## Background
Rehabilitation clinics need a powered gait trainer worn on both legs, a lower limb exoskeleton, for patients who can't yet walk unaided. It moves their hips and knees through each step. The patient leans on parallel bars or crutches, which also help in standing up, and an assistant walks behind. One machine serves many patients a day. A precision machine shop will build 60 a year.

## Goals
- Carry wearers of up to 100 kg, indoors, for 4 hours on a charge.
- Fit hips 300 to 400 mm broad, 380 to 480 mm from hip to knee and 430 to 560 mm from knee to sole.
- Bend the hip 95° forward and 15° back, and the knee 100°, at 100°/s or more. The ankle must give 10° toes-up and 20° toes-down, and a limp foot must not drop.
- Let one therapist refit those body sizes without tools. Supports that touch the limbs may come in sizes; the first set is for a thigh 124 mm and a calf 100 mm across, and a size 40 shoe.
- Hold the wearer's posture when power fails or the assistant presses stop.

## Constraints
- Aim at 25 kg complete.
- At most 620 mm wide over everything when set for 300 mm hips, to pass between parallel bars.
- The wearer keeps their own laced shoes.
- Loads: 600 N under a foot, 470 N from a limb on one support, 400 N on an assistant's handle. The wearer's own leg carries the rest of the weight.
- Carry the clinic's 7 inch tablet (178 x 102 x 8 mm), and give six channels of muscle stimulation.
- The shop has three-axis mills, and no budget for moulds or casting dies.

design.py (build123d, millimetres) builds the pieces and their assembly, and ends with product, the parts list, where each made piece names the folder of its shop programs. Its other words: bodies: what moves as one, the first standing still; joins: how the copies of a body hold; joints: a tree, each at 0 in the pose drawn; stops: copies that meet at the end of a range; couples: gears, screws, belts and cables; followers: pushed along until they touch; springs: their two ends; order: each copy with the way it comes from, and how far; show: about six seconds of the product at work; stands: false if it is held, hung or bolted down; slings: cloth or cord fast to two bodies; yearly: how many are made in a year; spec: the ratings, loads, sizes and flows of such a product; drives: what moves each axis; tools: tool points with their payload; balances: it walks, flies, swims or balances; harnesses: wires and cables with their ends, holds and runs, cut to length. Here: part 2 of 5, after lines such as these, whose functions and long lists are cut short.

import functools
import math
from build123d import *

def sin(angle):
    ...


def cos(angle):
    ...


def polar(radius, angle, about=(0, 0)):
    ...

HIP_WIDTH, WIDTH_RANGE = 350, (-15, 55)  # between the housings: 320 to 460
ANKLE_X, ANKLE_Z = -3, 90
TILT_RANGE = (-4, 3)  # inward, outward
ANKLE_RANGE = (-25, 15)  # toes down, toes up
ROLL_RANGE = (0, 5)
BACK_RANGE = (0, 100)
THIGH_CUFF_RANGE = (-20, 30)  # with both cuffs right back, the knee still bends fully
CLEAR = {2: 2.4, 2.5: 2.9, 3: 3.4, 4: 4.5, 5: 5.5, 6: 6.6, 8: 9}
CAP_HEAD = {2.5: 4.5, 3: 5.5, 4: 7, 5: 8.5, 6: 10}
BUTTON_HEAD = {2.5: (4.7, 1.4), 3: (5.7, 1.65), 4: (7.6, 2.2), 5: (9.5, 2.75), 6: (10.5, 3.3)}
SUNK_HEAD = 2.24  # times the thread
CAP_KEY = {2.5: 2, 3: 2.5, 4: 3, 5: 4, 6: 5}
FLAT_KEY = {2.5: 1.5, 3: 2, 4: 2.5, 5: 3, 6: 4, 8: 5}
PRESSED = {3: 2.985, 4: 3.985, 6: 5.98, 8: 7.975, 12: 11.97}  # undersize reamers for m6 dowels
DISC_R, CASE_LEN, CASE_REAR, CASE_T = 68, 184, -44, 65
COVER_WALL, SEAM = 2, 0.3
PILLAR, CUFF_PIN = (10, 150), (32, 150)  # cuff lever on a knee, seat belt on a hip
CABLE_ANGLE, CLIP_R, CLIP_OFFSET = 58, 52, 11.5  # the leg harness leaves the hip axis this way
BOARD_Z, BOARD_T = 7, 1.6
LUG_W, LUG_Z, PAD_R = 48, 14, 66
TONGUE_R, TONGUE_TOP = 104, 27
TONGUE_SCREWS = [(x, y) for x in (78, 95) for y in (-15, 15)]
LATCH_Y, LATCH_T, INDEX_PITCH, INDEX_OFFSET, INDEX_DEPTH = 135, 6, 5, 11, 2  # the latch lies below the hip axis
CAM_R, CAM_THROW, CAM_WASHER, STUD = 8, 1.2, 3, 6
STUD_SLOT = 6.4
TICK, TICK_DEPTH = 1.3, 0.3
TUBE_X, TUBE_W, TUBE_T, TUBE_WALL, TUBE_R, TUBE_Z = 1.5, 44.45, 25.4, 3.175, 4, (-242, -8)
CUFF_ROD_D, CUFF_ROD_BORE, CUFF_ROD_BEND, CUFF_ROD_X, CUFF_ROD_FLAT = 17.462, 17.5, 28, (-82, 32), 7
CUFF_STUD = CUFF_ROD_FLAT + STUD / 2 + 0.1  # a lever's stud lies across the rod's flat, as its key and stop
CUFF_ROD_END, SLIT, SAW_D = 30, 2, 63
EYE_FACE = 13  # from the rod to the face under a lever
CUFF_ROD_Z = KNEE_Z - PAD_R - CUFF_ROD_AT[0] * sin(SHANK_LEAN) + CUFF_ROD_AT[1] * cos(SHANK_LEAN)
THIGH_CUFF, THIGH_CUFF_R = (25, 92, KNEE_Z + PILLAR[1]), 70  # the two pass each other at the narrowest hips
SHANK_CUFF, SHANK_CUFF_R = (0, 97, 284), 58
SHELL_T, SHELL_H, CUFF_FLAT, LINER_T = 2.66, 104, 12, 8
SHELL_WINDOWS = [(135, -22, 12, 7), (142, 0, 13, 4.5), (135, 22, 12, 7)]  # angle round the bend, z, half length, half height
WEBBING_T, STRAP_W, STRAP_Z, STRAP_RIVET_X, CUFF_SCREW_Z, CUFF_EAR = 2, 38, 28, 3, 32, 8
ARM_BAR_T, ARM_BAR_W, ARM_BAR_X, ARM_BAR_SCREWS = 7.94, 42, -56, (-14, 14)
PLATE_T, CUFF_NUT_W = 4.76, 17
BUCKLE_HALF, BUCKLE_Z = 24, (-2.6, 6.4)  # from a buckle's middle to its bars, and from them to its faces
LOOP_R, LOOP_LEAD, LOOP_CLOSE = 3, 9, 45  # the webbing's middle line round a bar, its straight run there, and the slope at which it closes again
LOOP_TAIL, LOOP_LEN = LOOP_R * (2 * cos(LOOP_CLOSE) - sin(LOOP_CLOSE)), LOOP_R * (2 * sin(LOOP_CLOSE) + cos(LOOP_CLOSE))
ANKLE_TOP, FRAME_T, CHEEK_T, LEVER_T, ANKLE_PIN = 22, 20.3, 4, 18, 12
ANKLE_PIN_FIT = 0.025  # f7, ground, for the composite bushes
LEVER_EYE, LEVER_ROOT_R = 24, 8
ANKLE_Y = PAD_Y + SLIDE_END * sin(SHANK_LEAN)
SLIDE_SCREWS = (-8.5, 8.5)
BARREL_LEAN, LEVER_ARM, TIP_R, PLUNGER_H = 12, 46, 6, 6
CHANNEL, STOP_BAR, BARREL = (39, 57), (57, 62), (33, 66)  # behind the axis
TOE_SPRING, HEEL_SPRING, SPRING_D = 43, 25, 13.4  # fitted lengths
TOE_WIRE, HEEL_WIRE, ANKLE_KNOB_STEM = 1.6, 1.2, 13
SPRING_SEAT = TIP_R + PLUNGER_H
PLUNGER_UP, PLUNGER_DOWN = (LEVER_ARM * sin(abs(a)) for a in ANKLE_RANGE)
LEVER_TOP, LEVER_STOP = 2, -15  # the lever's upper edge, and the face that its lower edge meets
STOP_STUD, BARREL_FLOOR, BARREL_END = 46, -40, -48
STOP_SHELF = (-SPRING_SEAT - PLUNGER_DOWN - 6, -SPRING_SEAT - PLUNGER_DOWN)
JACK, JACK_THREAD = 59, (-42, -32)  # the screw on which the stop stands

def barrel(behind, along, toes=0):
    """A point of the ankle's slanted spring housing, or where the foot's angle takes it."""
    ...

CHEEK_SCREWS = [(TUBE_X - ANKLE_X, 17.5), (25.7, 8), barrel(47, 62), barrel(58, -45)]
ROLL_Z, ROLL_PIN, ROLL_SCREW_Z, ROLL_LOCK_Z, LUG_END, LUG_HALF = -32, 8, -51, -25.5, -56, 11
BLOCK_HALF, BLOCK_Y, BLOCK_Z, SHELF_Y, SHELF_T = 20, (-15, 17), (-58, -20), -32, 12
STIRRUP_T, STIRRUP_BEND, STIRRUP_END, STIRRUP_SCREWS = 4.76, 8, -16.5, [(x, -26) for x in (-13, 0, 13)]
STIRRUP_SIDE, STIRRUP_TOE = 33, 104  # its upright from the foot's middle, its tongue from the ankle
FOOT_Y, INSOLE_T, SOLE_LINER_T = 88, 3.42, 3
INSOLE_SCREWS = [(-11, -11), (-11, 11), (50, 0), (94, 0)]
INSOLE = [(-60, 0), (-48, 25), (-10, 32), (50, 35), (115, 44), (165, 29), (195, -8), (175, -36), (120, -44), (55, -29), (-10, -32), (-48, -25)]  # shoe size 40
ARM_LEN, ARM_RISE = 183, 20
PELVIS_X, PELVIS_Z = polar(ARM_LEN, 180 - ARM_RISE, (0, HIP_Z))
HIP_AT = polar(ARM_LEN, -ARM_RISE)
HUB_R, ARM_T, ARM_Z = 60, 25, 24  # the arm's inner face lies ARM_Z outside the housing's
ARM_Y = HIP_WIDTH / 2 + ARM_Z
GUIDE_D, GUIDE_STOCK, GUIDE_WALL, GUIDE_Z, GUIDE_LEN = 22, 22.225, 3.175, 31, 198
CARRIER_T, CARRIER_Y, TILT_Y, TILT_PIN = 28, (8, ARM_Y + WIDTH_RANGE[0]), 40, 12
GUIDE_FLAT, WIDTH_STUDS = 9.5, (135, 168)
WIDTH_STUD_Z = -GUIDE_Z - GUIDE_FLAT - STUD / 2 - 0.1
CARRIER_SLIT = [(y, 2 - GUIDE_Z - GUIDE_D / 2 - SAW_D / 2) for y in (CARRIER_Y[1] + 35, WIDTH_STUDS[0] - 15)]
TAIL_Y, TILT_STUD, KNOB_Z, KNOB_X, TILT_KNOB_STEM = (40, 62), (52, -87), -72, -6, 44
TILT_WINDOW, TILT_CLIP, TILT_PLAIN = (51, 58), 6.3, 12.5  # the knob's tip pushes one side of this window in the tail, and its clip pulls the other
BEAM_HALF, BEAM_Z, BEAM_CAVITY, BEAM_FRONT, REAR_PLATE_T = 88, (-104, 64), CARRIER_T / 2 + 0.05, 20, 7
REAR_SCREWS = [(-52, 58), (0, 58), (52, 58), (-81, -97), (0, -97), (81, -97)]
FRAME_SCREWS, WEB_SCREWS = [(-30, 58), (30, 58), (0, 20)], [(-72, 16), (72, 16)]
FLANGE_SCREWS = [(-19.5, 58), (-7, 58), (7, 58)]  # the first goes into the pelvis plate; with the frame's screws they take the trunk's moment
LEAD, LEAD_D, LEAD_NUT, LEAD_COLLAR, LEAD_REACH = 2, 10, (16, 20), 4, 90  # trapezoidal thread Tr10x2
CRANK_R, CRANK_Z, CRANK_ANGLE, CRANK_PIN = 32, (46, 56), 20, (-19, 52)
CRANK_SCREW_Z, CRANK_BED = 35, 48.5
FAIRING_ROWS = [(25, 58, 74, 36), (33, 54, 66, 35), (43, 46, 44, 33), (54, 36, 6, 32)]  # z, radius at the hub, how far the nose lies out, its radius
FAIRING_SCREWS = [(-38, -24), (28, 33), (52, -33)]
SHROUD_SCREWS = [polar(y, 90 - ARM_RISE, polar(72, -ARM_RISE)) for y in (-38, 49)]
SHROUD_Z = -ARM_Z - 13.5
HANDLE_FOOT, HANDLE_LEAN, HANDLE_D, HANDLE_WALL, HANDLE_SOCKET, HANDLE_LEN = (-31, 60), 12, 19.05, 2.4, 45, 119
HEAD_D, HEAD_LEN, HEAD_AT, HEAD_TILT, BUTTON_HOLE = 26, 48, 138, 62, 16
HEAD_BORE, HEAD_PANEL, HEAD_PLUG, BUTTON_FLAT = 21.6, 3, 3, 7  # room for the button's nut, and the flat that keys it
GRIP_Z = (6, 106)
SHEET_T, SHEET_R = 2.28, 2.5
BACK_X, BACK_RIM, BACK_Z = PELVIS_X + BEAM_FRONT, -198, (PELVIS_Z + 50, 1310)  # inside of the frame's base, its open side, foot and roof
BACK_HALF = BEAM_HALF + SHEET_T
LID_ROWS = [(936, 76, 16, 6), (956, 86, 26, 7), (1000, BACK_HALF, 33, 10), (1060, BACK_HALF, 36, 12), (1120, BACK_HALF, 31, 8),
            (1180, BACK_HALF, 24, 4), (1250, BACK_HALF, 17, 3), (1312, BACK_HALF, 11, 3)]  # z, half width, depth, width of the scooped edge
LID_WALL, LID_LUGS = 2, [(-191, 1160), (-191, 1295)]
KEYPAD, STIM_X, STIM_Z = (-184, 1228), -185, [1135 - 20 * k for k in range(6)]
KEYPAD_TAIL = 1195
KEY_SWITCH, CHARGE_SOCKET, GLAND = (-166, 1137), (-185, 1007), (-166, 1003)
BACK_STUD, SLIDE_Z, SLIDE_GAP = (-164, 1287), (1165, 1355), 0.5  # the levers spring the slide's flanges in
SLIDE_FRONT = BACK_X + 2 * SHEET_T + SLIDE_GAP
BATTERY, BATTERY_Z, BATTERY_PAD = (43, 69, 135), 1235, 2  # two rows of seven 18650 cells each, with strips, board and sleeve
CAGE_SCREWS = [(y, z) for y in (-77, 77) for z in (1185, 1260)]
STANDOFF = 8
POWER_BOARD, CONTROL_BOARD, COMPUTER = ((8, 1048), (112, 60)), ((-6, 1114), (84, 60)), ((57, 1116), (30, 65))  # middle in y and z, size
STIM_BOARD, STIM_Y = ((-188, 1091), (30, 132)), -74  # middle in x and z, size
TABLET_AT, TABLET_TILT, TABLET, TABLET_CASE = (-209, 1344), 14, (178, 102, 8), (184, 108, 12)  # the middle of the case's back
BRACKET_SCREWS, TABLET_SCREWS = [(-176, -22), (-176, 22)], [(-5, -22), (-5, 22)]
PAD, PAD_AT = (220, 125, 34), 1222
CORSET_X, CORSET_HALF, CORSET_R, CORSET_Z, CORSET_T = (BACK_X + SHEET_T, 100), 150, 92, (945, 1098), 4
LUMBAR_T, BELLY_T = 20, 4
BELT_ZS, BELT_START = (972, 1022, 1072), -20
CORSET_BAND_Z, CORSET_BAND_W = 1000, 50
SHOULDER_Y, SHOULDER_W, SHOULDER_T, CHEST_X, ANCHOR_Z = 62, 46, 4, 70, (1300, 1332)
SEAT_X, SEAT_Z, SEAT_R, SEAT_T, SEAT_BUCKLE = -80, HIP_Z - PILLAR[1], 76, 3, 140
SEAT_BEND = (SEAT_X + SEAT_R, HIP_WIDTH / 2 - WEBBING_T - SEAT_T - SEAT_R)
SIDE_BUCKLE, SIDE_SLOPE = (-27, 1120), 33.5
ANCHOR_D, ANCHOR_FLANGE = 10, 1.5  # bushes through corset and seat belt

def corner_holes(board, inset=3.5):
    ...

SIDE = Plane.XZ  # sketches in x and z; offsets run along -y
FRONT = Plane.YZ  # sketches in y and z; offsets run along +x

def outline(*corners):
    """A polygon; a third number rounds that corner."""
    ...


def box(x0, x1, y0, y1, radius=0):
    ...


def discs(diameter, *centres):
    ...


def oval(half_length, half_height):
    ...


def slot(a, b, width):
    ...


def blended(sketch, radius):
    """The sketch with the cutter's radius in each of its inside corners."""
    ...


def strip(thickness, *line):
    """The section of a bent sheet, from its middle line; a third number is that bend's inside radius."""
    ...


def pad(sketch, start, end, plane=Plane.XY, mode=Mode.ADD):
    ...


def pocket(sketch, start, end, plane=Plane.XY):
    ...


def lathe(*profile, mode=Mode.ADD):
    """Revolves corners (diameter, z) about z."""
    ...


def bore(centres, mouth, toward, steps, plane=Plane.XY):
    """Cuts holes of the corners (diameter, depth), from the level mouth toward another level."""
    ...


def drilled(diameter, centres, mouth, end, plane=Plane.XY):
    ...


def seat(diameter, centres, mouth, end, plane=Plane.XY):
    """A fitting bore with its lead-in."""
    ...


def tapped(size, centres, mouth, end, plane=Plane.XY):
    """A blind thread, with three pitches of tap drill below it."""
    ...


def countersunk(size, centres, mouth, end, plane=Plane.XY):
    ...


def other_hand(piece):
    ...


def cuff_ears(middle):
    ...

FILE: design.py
def make_shank_cuff_block():
    """Origin on the cuff rod. Its clamp lies under the rod and its top is rounded, to pass the thigh's cuff when the knee is bent."""
    face, middle = SHANK_CUFF[0] - SHANK_CUFF_R - SHELL_T - CUFF_ROD_X[0], SHANK_CUFF[2] - CUFF_ROD_Z
    body = box(-16, 16, -20, EYE_FACE)
    with BuildPart() as block:
        pad(body, -EYE_FACE, face, FRONT)
        fillet(block.edges().filter_by(Axis.Y).group_by(Axis.Z)[-1].sort_by(Axis.X)[0], 12)
        pad(blended(body + cuff_ears(middle), 3.5), face - CUFF_EAR, face, FRONT)
        drilled(CUFF_ROD_BORE, [(0, 0)], -16, 16, SIDE)
        pocket(box(-SLIT / 2, SLIT / 2, -23, 23), 0, -21)
        drilled(STUD_SLOT, [(0, -CUFF_STUD)], -EYE_FACE, 0, FRONT)
        drilled(STUD, [(0, -CUFF_STUD)], 0, face, FRONT)
        drilled(5, [(0, middle + z) for z in (-CUFF_SCREW_Z, CUFF_SCREW_Z)], face, face - CUFF_EAR, FRONT)
    return block.part


# ======================================================================== cuffs: origin in the middle of the limb


def make_thigh_cuff_arm():
    """Origin on the knee housing's inner face; the far leg runs along -y."""
    half, reach = ARM_BAR_T / 2, THIGH_CUFF[1] - HIP_WIDTH / 2
    front, rear = CUFF_PIN[0] - THIGH_CUFF_RANGE[0], PILLAR[0] - THIGH_CUFF_RANGE[1]
    with BuildPart() as arm:
        pad(strip(ARM_BAR_T, (front + 11, -half), (ARM_BAR_X - half, -half, 14), (ARM_BAR_X - half, reach - 25)), -ARM_BAR_W / 2, ARM_BAR_W / 2)
        pocket(slot((rear + 0.2, 0), (front - 0.2, 0), STUD_SLOT), 0, ARM_BAR_T, SIDE)
        countersunk(6, [(reach + y, 0) for y in ARM_BAR_SCREWS], ARM_BAR_X - ARM_BAR_T, ARM_BAR_X, FRONT)
    return arm.part


def make_cuff_nut():
    with BuildPart() as nut:
        pad(box(PILLAR[0] - 10, CUFF_PIN[0] + 9, -CUFF_NUT_W / 2, CUFF_NUT_W / 2, 5), 0, PLATE_T)
        drilled(STUD, [(PILLAR[0], 0)], PLATE_T, 0)
        drilled(STUD_SLOT, [(CUFF_PIN[0], 0)], PLATE_T, 0)
    return nut.part


def make_thigh_cuff_block():
    face, bar = -THIGH_CUFF_R - SHELL_T, ARM_BAR_X - THIGH_CUFF[0]
    body = box(-25, 25, -27, 27, 4)
    with BuildPart() as block:
        pad(blended(body + cuff_ears(0), 3.5), face, bar, FRONT)
        pad(body, face, bar - ARM_BAR_T, FRONT)
        pocket(box(-30, 30, -ARM_BAR_W / 2 - 0.2, ARM_BAR_W / 2 + 0.2), bar, bar - 10, FRONT)
        pocket(box(-7, 7, -17, 17, 5), bar, face, FRONT)
        drilled(6, [(y, 0) for y in ARM_BAR_SCREWS], bar, face, FRONT)
        drilled(5, [(0, -CUFF_SCREW_Z), (0, CUFF_SCREW_Z)], bar, face, FRONT)
    return block.part


def horseshoe(inside, thickness, reach=CUFF_FLAT):
    """Half a wrap round a limb, closed toward -x."""
    middle, radius = inside + thickness / 2, inside - CUFF_FLAT
    return strip(thickness, (reach, middle), (-middle, middle, radius), (-middle, -middle, radius), (reach, -middle))


def webbing(start, heading, *moves, width=STRAP_W):
    """A strap on its edge, by its middle line: a number runs straight on, and (radius, angle) turns to the left."""
    with BuildPart() as strap:
        with BuildSketch():
            with BuildLine():
                starts, ends = [polar(WEBBING_T / 2, heading + 90 * side, start) for side in (-1, 1)], []
                for side, at in zip((-1, 1), starts):
                    way = heading
                    for move in moves:
                        if isinstance(move, tuple):
                            radius, angle = move
                            at, way = JernArc(at, polar(1, way), radius - math.copysign(WEBBING_T / 2, side * angle), angle) @ 1, way + angle
                        else:
                            at = PolarLine(at, move, way) @ 1
                    ends.append(at)
                Line(*starts)
                Line(*ends)
            make_face()
        extrude(amount=width / 2, both=True)
    return strap.part


def at_buckle(radius, half=BUCKLE_HALF):
    """For a strap that comes round radius: the angle before the buckle's middle at which it leaves, and how far out the buckle's bars lie."""
    bar = math.hypot(radius + LOOP_R, LOOP_LEAD)
    return math.degrees(math.asin(half / bar) + math.asin(LOOP_LEAD / bar)), math.sqrt(bar ** 2 - half ** 2)


def looped(way, more=0):
    """The moves round a buckle's bar, to the left or right, and back on the strap; pulling the tail that follows tightens it."""
    return LOOP_LEAD + more, (LOOP_R, way * (180 + LOOP_CLOSE)), LOOP_R, (LOOP_R, -way * LOOP_CLOSE), LOOP_LEAD + more - LOOP_LEN


def cuff_shell(radius, notched=False):
    bend = radius - CUFF_FLAT
    with BuildPart() as shell:
        pad(horseshoe(radius, SHELL_T), -SHELL_H / 2, SHELL_H / 2)
        fillet(shell.edges().filter_by(Axis.Y).group_by(Axis.X)[-1], 10)
        drilled(CLEAR[5], [(0, -CUFF_SCREW_Z), (0, CUFF_SCREW_Z)], -radius, -radius - SHELL_T, FRONT)
        drilled(5.2, [(STRAP_RIVET_X, -STRAP_Z), (STRAP_RIVET_X, STRAP_Z)], -radius - SHELL_T, radius + SHELL_T, SIDE)
        for side in (-1, 1):
            for angle, z, length, height in SHELL_WINDOWS:
                wall = Plane((-CUFF_FLAT, side * CUFF_FLAT, z), x_dir=(*polar(1, side * angle + 90), 0), z_dir=(*polar(1, side * angle), 0))
                loft([wall.offset(share * bend) * oval(share * length, height) for share in (0.9, 1.1)], mode=Mode.SUBTRACT)
        if notched:  # the nut of the cuff's lever passes here
            corner = (-CUFF_FLAT, CUFF_FLAT)
            pocket(outline(corner, polar(2 * radius, 112, corner), (radius, radius + 10)), -CUFF_NUT_W / 2 - 0.5, CUFF_NUT_W / 2 + 0.5)
    return shell.part


def cuff_liner(radius):
    """A liner lies in the shell, a pad under the straps."""
    with BuildPart() as liner:
        pad(horseshoe(radius - LINER_T, LINER_T, -4), -SHELL_H / 2 - 3, SHELL_H / 2 + 3)
    return liner.part


def strap_bend(radius):
    return radius + SHELL_T + WEBBING_T / 2 - CUFF_FLAT


def cuff_strap(radius):
    """From one edge of the shell to one half of the buckle."""
    bend = strap_bend(radius)
    with BuildPart() as strap:
        add(webbing((-CUFF_FLAT, CUFF_FLAT + bend), 0, 2 * CUFF_FLAT, (bend, at_buckle(bend, BUCKLE_HALF - CUFF_FLAT)[0] - 90), *looped(1), (bend + LOOP_TAIL, 55), 3))
        drilled(5.2, [(STRAP_RIVET_X, 0)], -2 * radius, 0, SIDE)
    return strap.part


def make_thigh_shell():
    return cuff_shell(THIGH_CUFF_R, notched=True)


def make_thigh_liner():
    return cuff_liner(THIGH_CUFF_R)


def make_thigh_pad():
    return cuff_liner(THIGH_CUFF_R + SHELL_T)


def make_thigh_strap():
    return cuff_strap(THIGH_CUFF_R)


def make_shank_shell():
    return cuff_shell(SHANK_CUFF_R)


def make_shank_liner():
    return cuff_liner(SHANK_CUFF_R)


def make_shank_pad():
    return cuff_liner(SHANK_CUFF_R + SHELL_T)


def make_shank_strap():
    return cuff_strap(SHANK_CUFF_R)


# ======================================================================== ankle and foot

BARREL_BACK = Plane((0, 0, 0), x_dir=(sin(BARREL_LEAN), 0, cos(BARREL_LEAN)), z_dir=(-cos(BARREL_LEAN), 0, sin(BARREL_LEAN)))
BARREL_AXIS = Plane((0, 0, 0), x_dir=BARREL_BACK.z_dir, z_dir=BARREL_BACK.x_dir)


def ankle_back():
    """The outline that frame and cheeks share, from the front of the bridge round the spring housing."""
    return [(30, 3, 3), (30, ANKLE_TOP, 2), (-19, ANKLE_TOP, 2.5), (-19, 60, 6), (*barrel(50, 71), 4), (*barrel(BARREL[1], 71), 4), (*barrel(BARREL[1], BARREL_END - 4), 4),
            (*barrel(56, BARREL_END - 4), 1), (*barrel(52, BARREL_END), 2.5), (*barrel(BARREL[0], BARREL_END), 3)]


def make_ankle_frame():
    """Bridge under the shank and spring channel in one. The channel"""
    roof = SPRING_SEAT + TOE_SPRING
    channel = [barrel(BARREL[0], LEVER_STOP), barrel(CHANNEL[0] - 2, LEVER_STOP), barrel(CHANNEL[0], LEVER_STOP - 4), (*barrel(CHANNEL[0], BARREL_FLOOR), 1.7),
               (*barrel(JACK - 5, BARREL_FLOOR), 1.7), barrel(JACK - 5, JACK_THREAD[1]), (*barrel(STOP_BAR[1], JACK_THREAD[1]), 1.7),
               (*barrel(STOP_BAR[1], 67), 1.7), (*barrel(STOP_BAR[0] - 3.5, 67), 1.7), barrel(STOP_BAR[0] - 3.5, roof), (*barrel(CHANNEL[0] - 1.5, roof), 1.7),
               (*barrel(CHANNEL[0] - 1.5, roof - 8), 2), barrel(CHANNEL[0], roof - 12), barrel(CHANNEL[0], 27), (*barrel(33, 22), 2),
               barrel(36, LEVER_TOP, ANKLE_RANGE[0]), barrel(22, LEVER_TOP, ANKLE_RANGE[0]), (-13, 13), (21.5, 13, 1.7), (21.5, 3)]
    with BuildPart() as frame:
        pad(outline(*ankle_back(), *channel), -FRAME_T / 2, FRAME_T / 2, SIDE)
        drilled(4, CHEEK_SCREWS, -FRAME_T / 2, FRAME_T / 2, SIDE)
        countersunk(6, [(TUBE_X - ANKLE_X + x, 0) for x in SLIDE_SCREWS], 13, ANKLE_TOP)
        pocket(slot((STOP_STUD + 0.2, 0), (STOP_STUD + PLUNGER_DOWN - 0.2, 0), STUD_SLOT), STOP_BAR[1], BARREL[1], BARREL_BACK)
        drilled(8, [(LEVER_ARM, 0)], BARREL_END, BARREL_FLOOR, BARREL_AXIS)
        drilled(5, [(JACK, 0)], JACK_THREAD[0], STOP_SHELF[0], BARREL_AXIS)
        drilled(CLEAR[5], [(JACK, 0)], BARREL_END - 4, JACK_THREAD[0], BARREL_AXIS)
    return frame.part


def make_ankle_cheek():
    pin = TIP_R + PLUNGER_H / 2
    with BuildPart() as cheek:
        pad(outline(*ankle_back(), (*barrel(BARREL[0], -14), 4), (10, -15, 14)), -CHEEK_T / 2, CHEEK_T / 2, SIDE)
        drilled(CLEAR[4], CHEEK_SCREWS, -CHEEK_T / 2, CHEEK_T / 2, SIDE)
        drilled(ANKLE_PIN, [(0, 0)], -CHEEK_T / 2, CHEEK_T / 2, SIDE)
        for way, travel in ((1, PLUNGER_UP), (-1, PLUNGER_DOWN)):  # each plunger stops at the foot's level position
            pocket(slot(barrel(LEVER_ARM, way * (pin + 0.3)), barrel(LEVER_ARM, way * (pin + travel - 0.3)), 3.6), -CHEEK_T / 2, CHEEK_T / 2, SIDE)
    return cheek.part


def make_ankle_lever():
    """Its round tip lies between the plungers, and its lug carries the foot"""
    arm = outline(barrel(0, LEVER_TOP), barrel(LEVER_ARM, LEVER_TOP), barrel(LEVER_ARM - 2, LEVER_STOP, -ANKLE_RANGE[1]), barrel(0, LEVER_STOP, -ANKLE_RANGE[1]))
    body = blended(discs(LEVER_EYE) + box(-LUG_HALF, LUG_HALF, LUG_END, 0) + arm, LEVER_ROOT_R)
    with BuildPart() as lever:
        pad(blended(body + discs(2 * TIP_R, barrel(LEVER_ARM, 0)), 3.5), -LEVER_T / 2, LEVER_T / 2, SIDE)
        drilled(ANKLE_PIN + 2, [(0, 0)], -LEVER_T / 2, LEVER_T / 2, SIDE)
        seat(ROLL_PIN + 0.03, [(0, ROLL_Z)], LUG_HALF, -LUG_HALF, FRONT)
    return lever.part


def make_ankle_pin():
    grip, shank = FRAME_T + 2 * CHEEK_T + 0.2, ANKLE_PIN - ANKLE_PIN_FIT
    with BuildPart() as pin:
        lathe((0, 2), (14, 2), (15, 1.5), (15, 0), (shank, 0), (shank, -grip), (8, -grip), (8, -grip - 1.1), (shank, -grip - 1.1),  # groove for DIN 6799 8
              (shank, -grip - 2.5), (shank - 1, -grip - 3), (0, -grip - 3))
    return pin.part


def make_ankle_plunger():
    with BuildPart() as plunger:
        pad(box(CHANNEL[0] - LEVER_ARM + 0.1, CHANNEL[1] - LEVER_ARM - 0.1, -PLUNGER_H / 2, PLUNGER_H / 2), 0.1 - FRAME_T / 2, FRAME_T / 2 - 0.1, SIDE)
        pad(discs(SPRING_D - 2 * TOE_WIRE + 0.04), 0, PLUNGER_H / 2 + 3)  # the toe spring's end coil grips it
        drilled(PRESSED[3], [(0, 0)], -FRAME_T / 2, FRAME_T / 2, SIDE)
    return plunger.part


def make_ankle_stop():
    """Its forked shelf takes the whole length of the lower plunger, and so limits how far the toes rise; x runs to the rear"""
    (low, top), (near, far), tip = STOP_SHELF, STOP_BAR, CHANNEL[0] + 0.3
    with BuildPart() as stop:
        pad(outline((tip, low), (far, low), (far, STOP_STUD + 7), (near, STOP_STUD + 7), (near, top), (tip, top)), 0.15 - FRAME_T / 2, FRAME_T / 2 - 0.15, SIDE)
        pocket(slot((LEVER_ARM, 0), (BARREL[0], 0), SPRING_D + 0.5), low, top)
        drilled(STUD, [(0, STOP_STUD)], far, near, FRONT)
    return stop.part


def coil_spring(wire, length):
    with BuildPart() as spring:
        lathe((SPRING_D - 2 * wire, 0), (SPRING_D, 0), (SPRING_D, length), (SPRING_D - 2 * wire, length))
    return spring.part


def make_toe_spring():
    return coil_spring(TOE_WIRE, TOE_SPRING)


def make_heel_spring():
    return coil_spring(HEEL_WIRE, HEEL_SPRING)


def make_spring_seat():
    spigot = SPRING_D - 2 * HEEL_WIRE - 0.2
    with BuildPart() as disc:
        lathe((0, -2), (SPRING_D, -2), (SPRING_D, 0), (spigot, 0), (spigot, 1), (spigot - 1, 1.5), (0, 1.5))
    return disc.part


def knob(diameter, height, *tip):
    """A knurled head on an M8 stem that points to -z."""
    with BuildPart() as part:
        lathe((0, height), (diameter - 2, height), (diameter, height - 1), (diameter, 1), (diameter - 2, 0), (6.2, 0), (6.2, -2.5), (8, -2.5), *tip, (0, tip[-1][1]))
    return part.part


def make_ankle_knob():
    return knob(18, 12, (8, 1 - ANKLE_KNOB_STEM), (6, -ANKLE_KNOB_STEM))


def make_tilt_knob():
    """Its plain end has a groove for a clip DIN 6799 5."""
    end, groove, plain = -TILT_KNOB_STEM, TILT_CLIP - TILT_KNOB_STEM, TILT_PLAIN - TILT_KNOB_STEM
    return knob(20, 14, (8, plain + 0.9), (6.2, plain), (6.2, groove), (5, groove), (5, groove - 0.75), (6.2, groove - 0.75), (6.2, end + 0.8), (4.6, end))


def make_roll_block():
    """Closed round the lever's lug, which meets its outer wall with the sole level and its inner wall at full eversion"""
    lean, side = sin(ROLL_RANGE[1]) / cos(ROLL_RANGE[1]), LUG_HALF + 0.03
    inner, outer = (LUG_END - ROLL_Z) * lean - LEVER_T / 2 / cos(ROLL_RANGE[1]), LEVER_T / 2
    window = box(-side, side, inner, outer) + discs(7, *[(x, y) for x in (2.9 - side, side - 2.9) for y in (inner + 1.9, outer - 0.8)])
    with BuildPart() as block:
        pad(box(-BLOCK_HALF, BLOCK_HALF, *BLOCK_Y, 4), *BLOCK_Z)
        pad(box(-BLOCK_HALF, BLOCK_HALF, SHELF_Y, BLOCK_Y[1], 4), BLOCK_Z[1] - SHELF_T, BLOCK_Z[1])
        pocket(window, *BLOCK_Z)
        pocket(box(-side, side, -outer, outer + 1.3, 3.5), ROLL_Z - 1, BLOCK_Z[1])
        seat(PRESSED[ROLL_PIN], [(0, ROLL_Z)], BLOCK_HALF, -BLOCK_HALF, FRONT)
        drilled(8, [(0, ROLL_SCREW_Z)], -BLOCK_Y[1], 0, SIDE)
        drilled(6, [(0, ROLL_LOCK_Z)], -BLOCK_Y[1], 0, SIDE)
        drilled(6, STIRRUP_SCREWS, BLOCK_Z[1], BLOCK_Z[1] - SHELF_T)
    return block.part


def make_stirrup_left():
    """Lies under the insole from heel to ball, rises inside the shoe's wall and steps out over its collar. Origin under the foot's middle"""
    ankle, half, flat = ANKLE_Y - FOOT_Y, STIRRUP_T / 2, STIRRUP_SIDE - STIRRUP_BEND
    upright, top = STIRRUP_SIDE + half, ANKLE_Z + BLOCK_Z[1]
    with BuildPart() as stirrup:
        pad(strip(STIRRUP_T, (0, half), (upright, half, STIRRUP_BEND), (upright, top + half, STIRRUP_BEND), (ankle + STIRRUP_END, top + half)), -BLOCK_HALF, BLOCK_HALF, FRONT)
        pad(outline((-BLOCK_HALF, flat), (BLOCK_HALF, flat), (BLOCK_HALF, 18, 5), (STIRRUP_TOE, 9, 6), (STIRRUP_TOE, -9, 6), (BLOCK_HALF, -20, 20), (-BLOCK_HALF, -20, 8)), 0, STIRRUP_T)
        drilled(CLEAR[6], [(x, ankle + y) for x, y in STIRRUP_SCREWS], top, top + STIRRUP_T)
        drilled(4, INSOLE_SCREWS, 0, STIRRUP_T)
    return stirrup.part


def make_stirrup_right():
    return other_hand(make_stirrup_left())


def insole_plan():
    with BuildSketch() as plan:
        with BuildLine():
            Spline(*INSOLE, periodic=True)
        make_face()
        add(box(-BLOCK_HALF - 1.5, BLOCK_HALF + 1.5, STIRRUP_SIDE - STIRRUP_BEND - 0.5, 60, 3), mode=Mode.SUBTRACT)  # clears the stirrup's bend
    return plan.sketch


def make_insole_left():
    """The wearer's laced shoe holds the foot on it."""
    with BuildPart() as insole:
        pad(insole_plan(), 0, INSOLE_T)
        countersunk(4, INSOLE_SCREWS, INSOLE_T, 0)
    return insole.part


def make_insole_right():
    return other_hand(make_insole_left())


def make_insole_liner():
    with BuildPart() as liner:
        pad(insole_plan(), -SOLE_LINER_T / 2, SOLE_LINER_T / 2, SIDE)
    return liner.part


# ======================================================================== pelvis


def make_crossmember():
    """An open box in which both carriers tilt. Its inside"""
    low, top = BEAM_Z
    room = outline((5, 52, 6), (BEAM_HALF + 10, 52), (BEAM_HALF + 10, -62), (BEAM_HALF - 12, -62, 1), (BEAM_HALF - 12, low + 6, 6), (5, low + 6, 6), (5, low + 14), (2.5, low + 22, 6), (2.5, 2, 6), (5, 12))
    windows = box(8, 72, -94, -26, 8)
    with BuildPart() as beam:
        pad(box(-BEAM_HALF, BEAM_HALF, low, top, 1), -BEAM_CAVITY, BEAM_FRONT, FRONT)
        for side in (room, room.mirror(Plane.YZ)):
            pocket(side, -BEAM_CAVITY, BEAM_CAVITY, FRONT)
        for side in (windows, windows.mirror(Plane.YZ)):
            pocket(side, BEAM_CAVITY, BEAM_FRONT, FRONT)
        for side in (-1, 1):  # clears the bends of the back frame
            pocket(box(side * (BEAM_HALF - 3), side * (BEAM_HALF + 1), low, top), BEAM_FRONT - 3, BEAM_FRONT, FRONT)
            drilled(8, [(KNOB_X, KNOB_Z)], side * BEAM_HALF, side * (BEAM_HALF - 12), SIDE)
            tapped(6, FLANGE_SCREWS[1:], side * BEAM_HALF, side * (BEAM_HALF - 12), SIDE)
        seat(PRESSED[TILT_PIN], [(-TILT_Y, 0), (TILT_Y, 0)], BEAM_CAVITY, BEAM_FRONT, FRONT)
        tapped(5, REAR_SCREWS, -BEAM_CAVITY, 10 - BEAM_CAVITY, FRONT)
        tapped(5, FRAME_SCREWS, BEAM_FRONT, BEAM_FRONT - 11, FRONT)
        drilled(5, WEB_SCREWS, BEAM_FRONT, BEAM_CAVITY, FRONT)
    return beam.part


def tilted(point, angle):
    """Where a point of the left carrier lies at that tilt."""
    y, z = point[0] - TILT_Y, point[1]
    return (TILT_Y + y * cos(angle) - z * sin(angle), y * sin(angle) + z * cos(angle))


def make_pelvis_plate():
    inside, outside, top = -BEAM_CAVITY, -BEAM_CAVITY - REAR_PLATE_T, BEAM_Z[1]
    ends = [tilted(TILT_STUD, a) for a in TILT_RANGE]
    with BuildPart() as plate:
        pad(box(-BEAM_HALF, BEAM_HALF, *BEAM_Z, 1), inside, outside, FRONT)
        for side in (-1, 1):
            pad(outline((side * (BEAM_HALF - 19), top, 1), (side * BEAM_HALF, top, 1), (side * BEAM_HALF, top - 12, 1), (side * (BEAM_HALF - 19), top - 12, 4)), outside, outside - 4, FRONT)
            tapped(6, FLANGE_SCREWS[:1], -side * BEAM_HALF, side * (12 - BEAM_HALF), SIDE)
            for y0, y1, z0, z1 in ((6, 28, -18, 48), (34, 54, 13, 48), (60, 82, -18, 46), (8, 38, -98, -64), (64, 82, -88, -64)):
                pocket(box(side * y0, side * y1, z0, z1, 7.5), inside, outside + 2.5, FRONT)
            pocket(slot(*[(side * (y + nudge), z) for (y, z), nudge in zip(ends, (0.2, -0.2))], STUD_SLOT), inside, outside, FRONT)
        seat(TILT_PIN + 0.03, [(-TILT_Y, 0), (TILT_Y, 0)], inside, outside, FRONT)
        countersunk(5, REAR_SCREWS, outside, inside, FRONT)
    return plate.part


@functools.cache
def make_carrier_left():
    """Two sleeves for the arm's tubes, the lead screw's nut between them, and a tail that sets the tilt."""
    (start, end), half, top = CARRIER_Y, CARRIER_T / 2, GUIDE_Z + CARRIER_T / 2
    lug = WIDTH_STUDS[0] - 13
    with BuildPart() as carrier:
        pad(outline((start, top), (end, top), (end, -56, 3), (lug, -56, 3), (lug, -top, 4), (TAIL_Y[1], -top, 6), (TAIL_Y[1], -94, 4), (TAIL_Y[0], -94, 4),
                    (TAIL_Y[0] - 14, -top, 6), (start, -top, 4)), -half, half, FRONT)
        fillet(carrier.edges().filter_by(Axis.Y).group_by(Axis.Z)[-1], 12)
        pocket(box(start, 90, -100, -top - 8), 2, half, FRONT)
        pocket(box(*TILT_WINDOW, KNOB_Z - 9, KNOB_Z + 9.5, 3.3), -half, half, FRONT)
        pocket(box(TILT_WINDOW[1] - 1, TAIL_Y[1], KNOB_Z - 4.5, KNOB_Z + 5), KNOB_X - 3.4, half, FRONT)
        for side in (-1, 1):
            pocket(box(TILT_Y + 14, end - LEAD_NUT[1] - 3, -17, 17, 6), side * 7.5, side * half, FRONT)
            pocket(box(TILT_Y + 14, 86, -17, 17, 6), side * 2, side * half, FRONT)
            pocket(slot((94, side * 12.5), (end - LEAD_NUT[1] - 10, side * 12.5), 8), -3, half, FRONT)
        pocket(box(start - 10, TILT_Y - 12, -17, 17, 6), -half, half, FRONT)
        ticks = [ARM_Y - LEAD_REACH + step for step in range(WIDTH_RANGE[0], WIDTH_RANGE[1], INDEX_PITCH)]
        pocket(slot((ticks[0], 0), (ticks[-1] - 2, 0), 6), -half, -4, FRONT)  # the lead screw's end is read against the scale
        pocket(Sketch() + [slot((y, 6), (y, 11), TICK) for y in ticks], -7.5, TICK_DEPTH - 7.5, FRONT)
        seat(GUIDE_D + 0.1, [(0, -GUIDE_Z), (0, GUIDE_Z)], -end, -start, SIDE)
        bore([(0, 0)], -end, 0, [(LEAD_NUT[0], 0), (LEAD_NUT[0], LEAD_NUT[1]), (12, LEAD_NUT[1]), (12, 92), (0, 95.6)], SIDE)
        seat(TILT_PIN + 0.03, [(TILT_Y, 0)], half, -half, FRONT)
        pocket(slot(*CARRIER_SLIT, SAW_D), -SLIT / 2, SLIT / 2, FRONT)
        drilled(STUD_SLOT, [(y, WIDTH_STUD_Z) for y in WIDTH_STUDS], -half, 0, FRONT)
        drilled(STUD, [(y, WIDTH_STUD_Z) for y in WIDTH_STUDS], half, 0, FRONT)
        drilled(STUD, [TILT_STUD], -half, 2, FRONT)
        drilled(4, [(end - LEAD_NUT[1] / 2, 0)], half, 0, FRONT)
    return carrier.part


def make_carrier_right():
    return other_hand(make_carrier_left())


def make_guide_tube():
    """z runs outward from the arm's inner face; the levers' studs lie across the flat and end the travel."""
    inside, reach = GUIDE_STOCK - 2 * GUIDE_WALL, 2.55
    with BuildPart() as tube:
        lathe((inside, ARM_T - GUIDE_LEN), (GUIDE_D, ARM_T - GUIDE_LEN), (GUIDE_D, 0), (GUIDE_D + 0.04, 0), (GUIDE_D + 0.04, ARM_T), (inside, ARM_T))
        pocket(box(-10, 10, WIDTH_STUDS[0] - WIDTH_RANGE[1] - ARM_Y - reach, WIDTH_STUDS[1] - WIDTH_RANGE[0] - ARM_Y + reach + 1), GUIDE_FLAT, GUIDE_D, FRONT)
    return tube.part


def along_arm(distance, offset=0):
    return polar(offset, 90 - ARM_RISE, polar(distance, -ARM_RISE))


def along_handle(distance, offset=0):
    return polar(offset, -HANDLE_LEAN, polar(distance, 90 - HANDLE_LEAN, HANDLE_FOOT))


def arm_plan(inset=0):
    """Origin on the hub, x forward, y up."""
    hub = HUB_R - inset
    blade = outline(polar(hub, 86 - ARM_RISE), along_arm(ARM_LEN - 52 - 2 * inset, 50.5 - inset), along_arm(ARM_LEN - 55, inset - 26), polar(hub, -75 - ARM_RISE))
    return discs(2 * hub) + blade - discs(2 * (DISC_R + 1 + inset), HIP_AT)


@functools.cache
def make_hip_arm_right():
    """z runs outward from its inner face. Pockets and cable way"""
    socket = Plane((*HANDLE_FOOT, ARM_T / 2), x_dir=(0, 0, 1), z_dir=(sin(HANDLE_LEAN), cos(HANDLE_LEAN), 0))
    boss = outline((*along_handle(0, -13), 2), along_handle(0, 20), along_handle(-50, 20), along_handle(-50, -13))
    lap = ARM_LEN - TONGUE_R - 0.1
    hollows = [[(-54.5, 9), (-16, 2), (-16, -52), (-38, -40), (-54.5, -14)], [(16, -3), (16, 53), (81, 24), (64.5, -21)],
               [(16, -8.5), (63, -25.5), (50, -59), (16, -57)], [(88.5, 21), (134, 0), (118, -13), (81, 0.5)]]
    with BuildPart() as arm:
        pad(blended(arm_plan() + boss, 5), 0, ARM_T)
        for corners in hollows:
            pocket(outline(*[(*c, 5) for c in corners]), 0, ARM_T - 4)
        pocket(Rot(0, 0, -ARM_RISE) * box(lap, ARM_LEN, -LUG_W / 2 - 0.03, LUG_W / 2 + 0.03, 5), 0, TONGUE_TOP - ARM_Z)
        pocket(Rot(0, 0, -ARM_RISE) * box(lap - 5, ARM_LEN - DISC_R - 5, -9, 9, 5), 0, ARM_T - 4)
        pocket(slot((-25, -14.5), (25, -14.5), 7), 0, 7)
        seat(GUIDE_D, [(0, -GUIDE_Z), (0, GUIDE_Z)], 0, ARM_T)
        bore([(0, 0)], 0, ARM_T, [(17, 0), (17, LEAD_COLLAR + 1), (10, LEAD_COLLAR + 1), (10, ARM_T)])
        tapped(6, [along_arm(ARM_LEN - x, y) for x, y in TONGUE_SCREWS], TONGUE_TOP - ARM_Z, TONGUE_TOP - ARM_Z + 14)
        bore([(0, 0)], 0, -1, [(19.5, 0), (19.5, HANDLE_SOCKET), (10, HANDLE_SOCKET), (10, 58)], socket)
        drilled(3, [along_handle(-HANDLE_SOCKET / 2)], 0, ARM_T / 2)
        drilled(CLEAR[3], FAIRING_SCREWS, ARM_T, ARM_T - 4)
        tapped(3, SHROUD_SCREWS, 0, 8)
    return arm.part


def make_hip_arm_left():
    return other_hand(make_hip_arm_right())


def egg(radius, nose, nose_radius):
    """The hub's circle, drawn out along the arm."""
    lean, way = math.degrees(math.acos((radius - nose_radius) / nose)), 8 - ARM_RISE
    tip = polar(nose, way)
    with BuildSketch() as shape:
        with BuildLine():
            back = ThreePointArc(polar(radius, way + lean), polar(radius, way + 180), polar(radius, way - lean))
            front = ThreePointArc(polar(nose_radius, way - lean, tip), polar(nose_radius, way, tip), polar(nose_radius, way + lean, tip))
            Line(back @ 1, front @ 0)
            Line(front @ 1, back @ 0)
        make_face()
    return shape.sketch


@functools.cache
def make_hub_fairing_right():
    """Flows from the arm up to the rim of the crank disc."""
    with BuildPart() as fairing:
        skin = loft([Plane.XY.offset(z) * egg(*sizes) for z, *sizes in FAIRING_ROWS])
        loft([Plane.XY.offset(z - 2) * egg(radius - 2.5, nose - 1, tip - 2.5) for z, radius, nose, tip in FAIRING_ROWS], mode=Mode.SUBTRACT)
        pad(discs(9, *FAIRING_SCREWS), ARM_T, CRANK_Z[1])
        add(skin, mode=Mode.INTERSECT)
        pocket(discs(2 * CRANK_R + 1), ARM_T, CRANK_Z[1])
        drilled(4, FAIRING_SCREWS, ARM_T, ARM_T + 6)
    return fairing.part


def make_hub_fairing_left():
    return other_hand(make_hub_fairing_right())


@functools.cache
def make_cable_shroud_right():
    """Covers the harness where it crosses the hip axis, and carries the side pad"""
    def plan(inset):
        return discs(2 * (DISC_R - inset), HIP_AT) + outline(along_arm(65 - 2 * inset, 55 - inset), along_arm(ARM_LEN, 55 - inset), along_arm(ARM_LEN, inset - 44), along_arm(65 - 2 * inset, inset - 44))

    with BuildPart() as shroud:
        pad(plan(0), SHROUD_Z, -ARM_Z - 1)
        pocket(plan(COVER_WALL), SHROUD_Z + COVER_WALL, 0)
        pad(discs(11, *SHROUD_SCREWS), SHROUD_Z, 0)
        bore(SHROUD_SCREWS, SHROUD_Z, 0, [(7, 0), (7, -SHROUD_Z - 3), (CLEAR[3], -SHROUD_Z - 3), (CLEAR[3], -SHROUD_Z)])
        sweep_of_cable = outline(HIP_AT, *[polar(120, a, HIP_AT) for a in (-90, -45, 10, 62)])
        pocket(sweep_of_cable + Rot(0, 0, -ARM_RISE) * box(60, 75, CLIP_OFFSET - 9.4, CLIP_OFFSET + 9.4), SHROUD_Z + COVER_WALL, 0)
    return shroud.part


def make_cable_shroud_left():
    return other_hand(make_cable_shroud_right())


def make_side_pad():
    with BuildPart() as cushion:
        pad(discs(116), 0, LINER_T)
    return cushion.part

def make_crank_disc():
    low, top = CRANK_Z
    with BuildPart() as disc:
        lathe((8, ARM_T + 1.1), (18, ARM_T + 1.1), (18, low), (2 * CRANK_R, low), (2 * CRANK_R, top - 1.5), (2 * CRANK_R - 3, top), (8, top))
        pocket(box(-28, 28, -6, 6, 5), CRANK_BED, top)
        drilled(4, [(0, CRANK_SCREW_Z)], 9, 0, FRONT)
        drilled(PRESSED[4], [CRANK_PIN], CRANK_R, 0, SIDE)
        drilled(4.2, [CRANK_PIN], -CRANK_R, 0, SIDE)
    return disc.part


def make_crank_handle():
    """Folded into its disc. A fingernail lifts its tip; the round heel lets it rise, and the square one stops it upright."""
    half = CRANK_PIN[1] - CRANK_BED
    heel, top = CRANK_PIN[0] - half, CRANK_PIN[1] + half
    with BuildPart() as handle:
        pad(outline((heel, CRANK_BED, 4.5), (18, CRANK_BED), (22, top - 2), (22, top, 1), (heel, top)), -5, 5, SIDE)
        drilled(4.1, [CRANK_PIN], -5, 5, SIDE)
    return handle.part


def make_handle_tube():
    with BuildPart() as tube:
        pad(discs(HANDLE_D) - discs(HANDLE_D - 2 * HANDLE_WALL), -HANDLE_SOCKET, HANDLE_LEN)
    return tube.part


HEAD_AXIS = Plane((0, 0, HEAD_AT), x_dir=(cos(HEAD_TILT), 0, sin(HEAD_TILT)), z_dir=(-sin(HEAD_TILT), 0, cos(HEAD_TILT)))


def make_handle_head():
    """Holds the button under the assistant's thumb, in a keyed 16 mm panel hole; its nut goes in from the other end."""
    with BuildPart() as head:
        pad(discs(HEAD_D), HEAD_PLUG - HEAD_LEN / 2, HEAD_LEN / 2, HEAD_AXIS)
        fillet(head.edges().filter_by(GeomType.CIRCLE).sort_by(Axis.Z)[-1], 3)
        pad(discs(HANDLE_D + 4), GRIP_Z[1], HEAD_AT)
        pocket(discs(HANDLE_D + 0.3), GRIP_Z[1], HANDLE_LEN)
        pocket(discs(13), HANDLE_LEN, HEAD_AT)
        pocket(discs(HEAD_BORE), -HEAD_LEN / 2, HEAD_LEN / 2 - HEAD_PANEL, HEAD_AXIS)
        pocket(discs(BUTTON_HOLE + 0.2) - box(BUTTON_FLAT + 0.1, 10, -9, 9), 0, HEAD_LEN / 2, HEAD_AXIS)
    return head.part


# ======================================================================== back unit


def make_back_frame():
    half, base, (low, roof) = SHEET_T / 2, BACK_X + SHEET_T / 2, BACK_Z
    flat, side = BEAM_HALF - SHEET_R - 2.5, BEAM_HALF + half
    with BuildPart() as frame:
        pad(strip(SHEET_T, (BACK_RIM, side), (base, side, SHEET_R), (base, -side, SHEET_R), (BACK_RIM, -side)), low, roof - SHEET_R - 0.5)
        pad(strip(SHEET_T, (base, PELVIS_Z + 8), (base, roof + half, SHEET_R), (BACK_RIM, roof + half)), -flat, flat, SIDE)
        drilled(CLEAR[5], [(y, PELVIS_Z + z) for y, z in FRAME_SCREWS + WEB_SCREWS], BACK_X, BACK_X + SHEET_T, FRONT)
        drilled(4.2, CAGE_SCREWS + corner_holes(POWER_BOARD) + corner_holes(CONTROL_BOARD) + corner_holes(COMPUTER), BACK_X, BACK_X + SHEET_T, FRONT)  # clinch standoffs
        drilled(5.4, BRACKET_SCREWS, roof, roof + SHEET_T)  # clinch nuts M4
        for diameter, places in ((CLEAR[6], [(PELVIS_X + x, PELVIS_Z + z) for x, z in FLANGE_SCREWS]), (CLEAR[3], LID_LUGS), (12.2, [GLAND]), (8.7, [BACK_STUD])):
            drilled(diameter, places, -BACK_HALF, BACK_HALF, SIDE)
        for diameter, places in ((12.2, [(STIM_X, z) for z in STIM_Z] + [KEY_SWITCH]), (16.2, [CHARGE_SOCKET])):
            drilled(diameter, places, BEAM_HALF, BACK_HALF, SIDE)
        pocket(box(KEYPAD[0] - 7, KEYPAD[0] + 7, KEYPAD_TAIL - 3, KEYPAD_TAIL + 3, 2), BEAM_HALF, BACK_HALF, SIDE)
        for y in (-BATTERY[1] / 2, BATTERY[1] / 2):  # closed by the batteries' pad
            pocket(box(y - 25, y + 25, BATTERY_Z - 52, BATTERY_Z + 52, 10), BACK_X, BACK_X + SHEET_T, FRONT)
    return frame.part


def lid_section(z, half, depth, scoop, inset=0.0):
    rim, crown, edge = BACK_RIM + inset, BACK_RIM - depth + inset, BACK_RIM - 0.7 * depth + inset
    with BuildSketch(Plane.XY.offset(z)) as section:
        with BuildLine():
            Polyline((edge, half - scoop - inset), (rim, half - inset), (rim, inset - half), (edge, scoop + inset - half))
            ThreePointArc((edge, half - scoop - inset), (crown, 0), (edge, scoop + inset - half))
        make_face()
    return section.sketch


def make_back_lid():
    """Crowned both ways, with a scoop along each side for the assistant's knuckles."""
    with BuildPart() as room:
        loft([lid_section(*row, LID_WALL) for row in LID_ROWS])
        pad(box(-250, -150, -100, 100), LID_ROWS[0][0] + LID_WALL, LID_ROWS[-1][0] - LID_WALL, mode=Mode.INTERSECT)
    with BuildPart() as lid:
        loft([lid_section(*row) for row in LID_ROWS])
        add(room.part, mode=Mode.SUBTRACT)
        for side in (-1, 1):  # lugs for heat-set inserts
            for x, z in LID_LUGS:
                pad(outline((BACK_RIM - 1, side * BEAM_HALF), (x + 5, side * BEAM_HALF), (x + 5, side * (BEAM_HALF - 7)), (BACK_RIM - 7, side * (BEAM_HALF - 7)),
                            (BACK_RIM - 7, side * (BEAM_HALF - 1))), z - 6, z + 6)
            drilled(4, LID_LUGS, -side * BEAM_HALF, side * (7 - BEAM_HALF), SIDE)
    return lid.part


def make_back_slide():
    base, side = SLIDE_FRONT - SHEET_T / 2, BACK_HALF + SLIDE_GAP + SHEET_T / 2
    with BuildPart() as slide:
        pad(strip(SHEET_T, (-172.5, side), (base, side, SHEET_R + SHEET_T), (base, -side, SHEET_R + SHEET_T), (-172.5, -side)), *SLIDE_Z)
        fillet(slide.edges().filter_by(Axis.Y).group_by(Axis.X)[0], 8)
        pocket(slot((BACK_STUD[0], BACK_STUD[1] - 0.2), (BACK_STUD[0], BACK_STUD[1] - BACK_RANGE[1] + 0.2), STUD_SLOT), -side - SHEET_T, side + SHEET_T, SIDE)
        drilled(4.2, [(y, z) for y in (-SHOULDER_Y, SHOULDER_Y) for z in ANCHOR_Z], SLIDE_FRONT, SLIDE_FRONT - SHEET_T, FRONT)
        pocket(box(-66, 66, 1180, 1272, 12), SLIDE_FRONT, SLIDE_FRONT - SHEET_T, FRONT)
    return slide.part


def battery_plan(more=0.0):
    return box(-BATTERY[1] - more, BATTERY[1] + more, BATTERY_Z - BATTERY[2] / 2 - more, BATTERY_Z + BATTERY[2] / 2 + more, 2 + more)


def make_battery_cage():
    top, foot = BACK_X - BATTERY_PAD - BATTERY[0] + 0.5, BACK_X + SHEET_T - STANDOFF
    with BuildPart() as cage:
        pad(battery_plan(2.4), foot, top - 2, FRONT)
        for y, z in CAGE_SCREWS:
            pad(box(y - 6 * math.copysign(1, y), y + 4 * math.copysign(1, y), z - 6, z + 6), foot, foot - 3, FRONT)
        pocket(battery_plan(0.4), foot, top, FRONT)
        for y in (-BATTERY[1] / 2, BATTERY[1] / 2):
            pocket(box(y - 22, y + 22, BATTERY_Z - 50, BATTERY_Z + 50, 8), top, top - 2, FRONT)
            pocket(box(y - 20, y + 20, BATTERY_Z - 80, BATTERY_Z + 80), foot, top + 6, FRONT)
        drilled(CLEAR[3], CAGE_SCREWS, foot, foot - 3, FRONT)
    return cage.part


def make_battery_pad():
    with BuildPart() as cushion:
        pad(battery_plan(), BACK_X, BACK_X - BATTERY_PAD, FRONT)
    return cushion.part


def plain_board(board, holes=True):
    width, height = board[1]
    with BuildPart() as part:
        pad(box(-width / 2, width / 2, -height / 2, height / 2), 0, BOARD_T)
        if holes:
            drilled(3.2, corner_holes(((0, 0), board[1])), BOARD_T, 0)
    return part.part


def make_power_board():
    return plain_board(POWER_BOARD)


def make_control_board():
    return plain_board(CONTROL_BOARD)


def make_stimulator_board():
    return plain_board(STIM_BOARD, holes=False)


TABLET_PLANE = Plane((TABLET_AT[0], 0, TABLET_AT[1]), x_dir=(sin(TABLET_TILT), 0, cos(TABLET_TILT)), z_dir=(-cos(TABLET_TILT), 0, sin(TABLET_TILT)))


def make_tablet_bracket():
    level = BACK_Z[1] + SHEET_T + PLATE_T / 2
    tip = polar(12, 90 - TABLET_TILT, polar(PLATE_T / 2, -TABLET_TILT, TABLET_AT))
    with BuildPart() as bracket:
        pad(strip(PLATE_T, (-162, level), (tip[0] - (tip[1] - level) * sin(TABLET_TILT) / cos(TABLET_TILT), level, 7), tip), -35, 35, SIDE)
        drilled(CLEAR[4], BRACKET_SCREWS, level - PLATE_T, level + PLATE_T)
        drilled(4, TABLET_SCREWS, 0, -PLATE_T, TABLET_PLANE)
    return bracket.part


def make_tablet_case():
    (width, height, depth), (inner_width, inner_height, inner_depth) = TABLET_CASE, TABLET
    with BuildPart() as case:
        pad(box(-height / 2, height / 2, -width / 2, width / 2, 9), 0, depth)
        fillet(case.edges().group_by(Axis.Z)[0], 3)
        pocket(box(-inner_height / 2 - SEAM, inner_height / 2 + SEAM, -inner_width / 2 - SEAM, inner_width / 2 + SEAM, 6), depth - inner_depth, depth)
        pocket(box(-7, 7, inner_width / 2, width), depth - inner_depth + 1, depth - 1)  # the tablet's charging socket
        countersunk(4, TABLET_SCREWS, depth - inner_depth, 0)
    return case.part


# ======================================================================== textiles


def cushion(inset):
    width, height, depth = PAD
    with BuildPart() as shape:
        pad(box(inset - height / 2, height / 2 - inset, inset - width / 2, width / 2 - inset, 26 - inset), 0, depth - inset)
        fillet(shape.edges().group_by(Axis.Z)[-1], 13 - inset)
    return shape.part


def make_back_pad():
    return cushion(1)


def make_back_pad_cover():
    with BuildPart() as cover:
        add(cushion(0))
        add(cushion(1), mode=Mode.SUBTRACT)
    return cover.part


def waist(offset, thickness):
    """Back, side and front of the middle line of a layer that lies offset outside the corset's outer face, and its inside radius."""
    out = offset + thickness / 2
    return CORSET_X[0] - out, CORSET_HALF + out, CORSET_X[1] + out, CORSET_R + offset


def make_corset():
    back, side, front, radius = waist(-CORSET_T, CORSET_T)
    with BuildPart() as corset:
        pad(strip(CORSET_T, (front, 35), (front, side, radius), (back, side, radius), (back, -side, radius), (front, -side, radius), (front, -35)), *CORSET_Z)
        fillet(corset.edges().filter_by(Axis.X).filter_by(lambda e: abs(abs(e.center().Y) - 35) < 0.1), 18)
        drilled(ANCHOR_D, [(y, PELVIS_Z + z) for y, z in FRAME_SCREWS[:2]], back - CORSET_T, back + CORSET_T, FRONT)
    return corset.part


def make_corset_band():
    """Sewn on from behind the waist belts round each back corner."""
    back, side, _, radius = waist(0, WEBBING_T)
    start, bend = BELT_START - 5, radius + WEBBING_T / 2
    return webbing((start, side), 180, start - back - bend, (bend, 50), width=CORSET_BAND_W)


def anchor_bush(size, cloth, flange):
    """Its screw clamps metal on metal, and the cloth hangs on its neck."""
    with BuildPart() as bush:
        lathe((CLEAR[size], -cloth), (ANCHOR_D, -cloth), (ANCHOR_D, 0), (flange, 0), (flange, ANCHOR_FLANGE), (CLEAR[size], ANCHOR_FLANGE))
    return bush.part


def make_corset_bush():
    return anchor_bush(5, CORSET_T, 20)


def make_seat_belt_bush():
    return anchor_bush(6, WEBBING_T, 24)


def make_lumbar_pad():
    with BuildPart() as cushion:
        pad(box(-56, 56, 955, 1125, 20), CORSET_X[0] + CORSET_T, CORSET_X[0] + CORSET_T + LUMBAR_T, FRONT)
        drilled(22, [(y, PELVIS_Z + z) for y, z in FRAME_SCREWS[:2]], CORSET_X[0], 0, FRONT)  # round the corset's bushes
    return cushion.part


def make_belly_pad():
    with BuildPart() as cushion:
        pad(box(-57, 57, CORSET_Z[0] + 3, CORSET_Z[1] - 3, 18), CORSET_X[1] - CORSET_T, CORSET_X[1] - CORSET_T - BELLY_T, FRONT)
    return cushion.part


def make_waist_belt():
    """From the corset's side to one half of the buckle."""
    _, side, _, radius = waist(0, WEBBING_T)
    bend, front = radius + WEBBING_T / 2, CORSET_HALF - CORSET_R - BUCKLE_HALF
    return webbing((BELT_START, side), 0, CORSET_X[1] - CORSET_R - BELT_START, (bend, -90), *looped(1, front - LOOP_LEAD), (bend + LOOP_TAIL, 60), 3)


def make_shoulder_strap():
    back, chest = SLIDE_FRONT + SHOULDER_T / 2, CHEST_X - SHOULDER_T / 2
    with BuildPart() as strap:
        pad(strip(SHOULDER_T, (back, ANCHOR_Z[1] - 14), (back, 1357, 8), (-10, 1338, 90), (chest, 1255, 70), (chest, 1165)), -SHOULDER_W / 2, SHOULDER_W / 2, SIDE)
        drilled(4.2, [(0, ANCHOR_Z[1])], SLIDE_FRONT, SLIDE_FRONT + SHOULDER_T, FRONT)
    return strap.part


def draped(line, thickness, pattern):
    """Cloth on an upright wall along line, inside the solid pattern, with its edges square to its face."""
    with BuildLine() as path:
        FilletPolyline(*[p[:2] for p in line], radius=[p[2] for p in line[1:-1]])
    with BuildPart() as cloth:
        for edge in path.edges():
            panel = Face.extrude(edge, (0, 0, 1500)) & pattern
            for face in panel.faces() if panel else []:
                outward = face.normal_at().dot(face.center() - Vector(0, 0, face.center().Z)) > 0
                add(Solid.thicken(face, thickness if outward else -thickness))
    return cloth.part


@functools.cache
def side_strap(way):
    """From the shoulder strap's end, under the arm, down to the corset: the length above its buckle, or below."""
    back, side, _, radius = waist(0, 0)
    end = polar(12, 205, polar(radius, 115, (back + radius, side - radius)))
    corner = (back + radius - radius * sin(12.5) / cos(12.5), side, radius)
    beyond = Pos(SIDE_BUCKLE) * Rot(0, 0, SIDE_SLOPE) * box(way * 18, way * 200, -50, 50)
    with BuildPart() as pattern:
        pad(outline((-115, 1046), (CHEST_X + 5, 1166), (CHEST_X + 5, 1210), (-115, 1078)) & beyond, 0, -200, SIDE)
    return draped([(CHEST_X, SHOULDER_Y - SHOULDER_W / 2), (CHEST_X, side, 62), corner, end], WEBBING_T, pattern.part)


def make_side_strap_left():
    return side_strap(1)


def make_side_strap_right():
    return other_hand(make_side_strap_left())


def make_side_anchor_left():
    return side_strap(-1)


def make_side_anchor_right():
    return other_hand(make_side_anchor_left())


def make_side_tab():
    """Sewn on a side strap or its anchor; origin in the buckle's middle."""
    return webbing((-LOOP_R, BUCKLE_HALF + LOOP_LEAD + 16), -90, *looped(1, 16), (CORSET_R, 30), 3)


def make_seat_belt():
    """Wide under the buttocks."""
    side = SEAT_BEND[1] + SEAT_R
    half = [(112, 30), (126, 24), (126, -24), (70, -70, 60)]
    with BuildPart() as pattern:
        pad(outline(*[(way * y, SEAT_Z + z, *r) for way in (1, -1) for y, z, *r in half[::way]]), -150, 50, FRONT)
    return draped([(20, side), (SEAT_X, side, SEAT_R), (SEAT_X, -side, SEAT_R), (20, -side)], SEAT_T, pattern.part)


def make_seat_tab():
    """From the seat belt to its buckle."""
    bend = SEAT_R + SEAT_T + WEBBING_T / 2
    wrap = 180 - SEAT_BUCKLE - at_buckle(bend)[0]
    return webbing((SEAT_BEND[0] - bend, SEAT_BEND[1] - 15), 90, 15, (bend, -wrap), *looped(1), (bend + LOOP_TAIL, wrap), 60)


def make_seat_anchor():
    """From a thigh housing to the seat belt's buckle."""
    bend, end = SEAT_R + SEAT_T + WEBBING_T / 2, PILLAR[0] + 28
    with BuildPart() as anchor:
        add(webbing((end, SEAT_BEND[1] + bend), 180, end - SEAT_BEND[0], (bend, SEAT_BUCKLE - 90 - at_buckle(bend)[0]), *looped(-1), (bend + LOOP_TAIL, -4), 3))
        drilled(ANCHOR_D, [(PILLAR[0], 0)], -HIP_WIDTH / 2, 0, SIDE)
    return anchor.part


# ======================================================================== bought parts


def hexagon(across_flats):
    with BuildSketch() as shape:
        RegularPolygon(across_flats / 2, 6, major_radius=False)
    return shape.sketch


def make_cap_screw(size, length):
    with BuildPart() as screw:
        lathe((0, -length), (size, -length), (size, 0), (CAP_HEAD[size], 0), (CAP_HEAD[size], size), (0, size))
        pocket(hexagon(CAP_KEY[size]), 0.45 * size, size)
    return screw.part


def make_button_screw(size, length):
    head, height = BUTTON_HEAD[size]
    with BuildPart() as screw:
        lathe((0, -length), (size, -length), (size, 0), (head, 0), (head, 0.15 * height), (0.85 * head, 0.55 * height), (0.52 * head, height), (0, height))
        pocket(hexagon(FLAT_KEY[size]), 0.4 * height, height)
    return screw.part


def make_sunk_screw(size, length):
    head = SUNK_HEAD * size
    with BuildPart() as screw:
        lathe((0, -length), (size, -length), (size, (size - head) / 2), (head, 0), (0, 0))
        pocket(hexagon(FLAT_KEY[size]), -0.44 * size, 0)
    return screw.part


def make_set_screw(size, length):
    with BuildPart() as screw:
        pad(discs(size), -length, 0)
        pocket(hexagon(size / 2), -0.4 * size, 0)
    return screw.part


def make_dowel(size, length):
    with BuildPart() as pin:
        pad(discs(size), 0, length)
        chamfer(pin.edges().filter_by(GeomType.CIRCLE), size / 10)
    return pin.part


def make_rivet(size, grip):
    with BuildPart() as rivet:
        dome = [(1.75 * size, 0), (1.45 * size, 0.3 * size), (0.8 * size, 0.53 * size), (0, 0.6 * size)]
        lathe(*dome[::-1], (size, 0), (size, -grip), *[(d, -grip - z) for d, z in dome])
    return rivet.part


def make_strap_rivet():
    grip = SHELL_T + WEBBING_T
    with BuildPart() as rivet:
        lathe((0, 1.2), (10, 1.2), (12, 0.5), (12, 0), (5, 0), (5, -grip), (9, -grip), (7, -grip - 1.2), (0, -grip - 1.2))
    return rivet.part
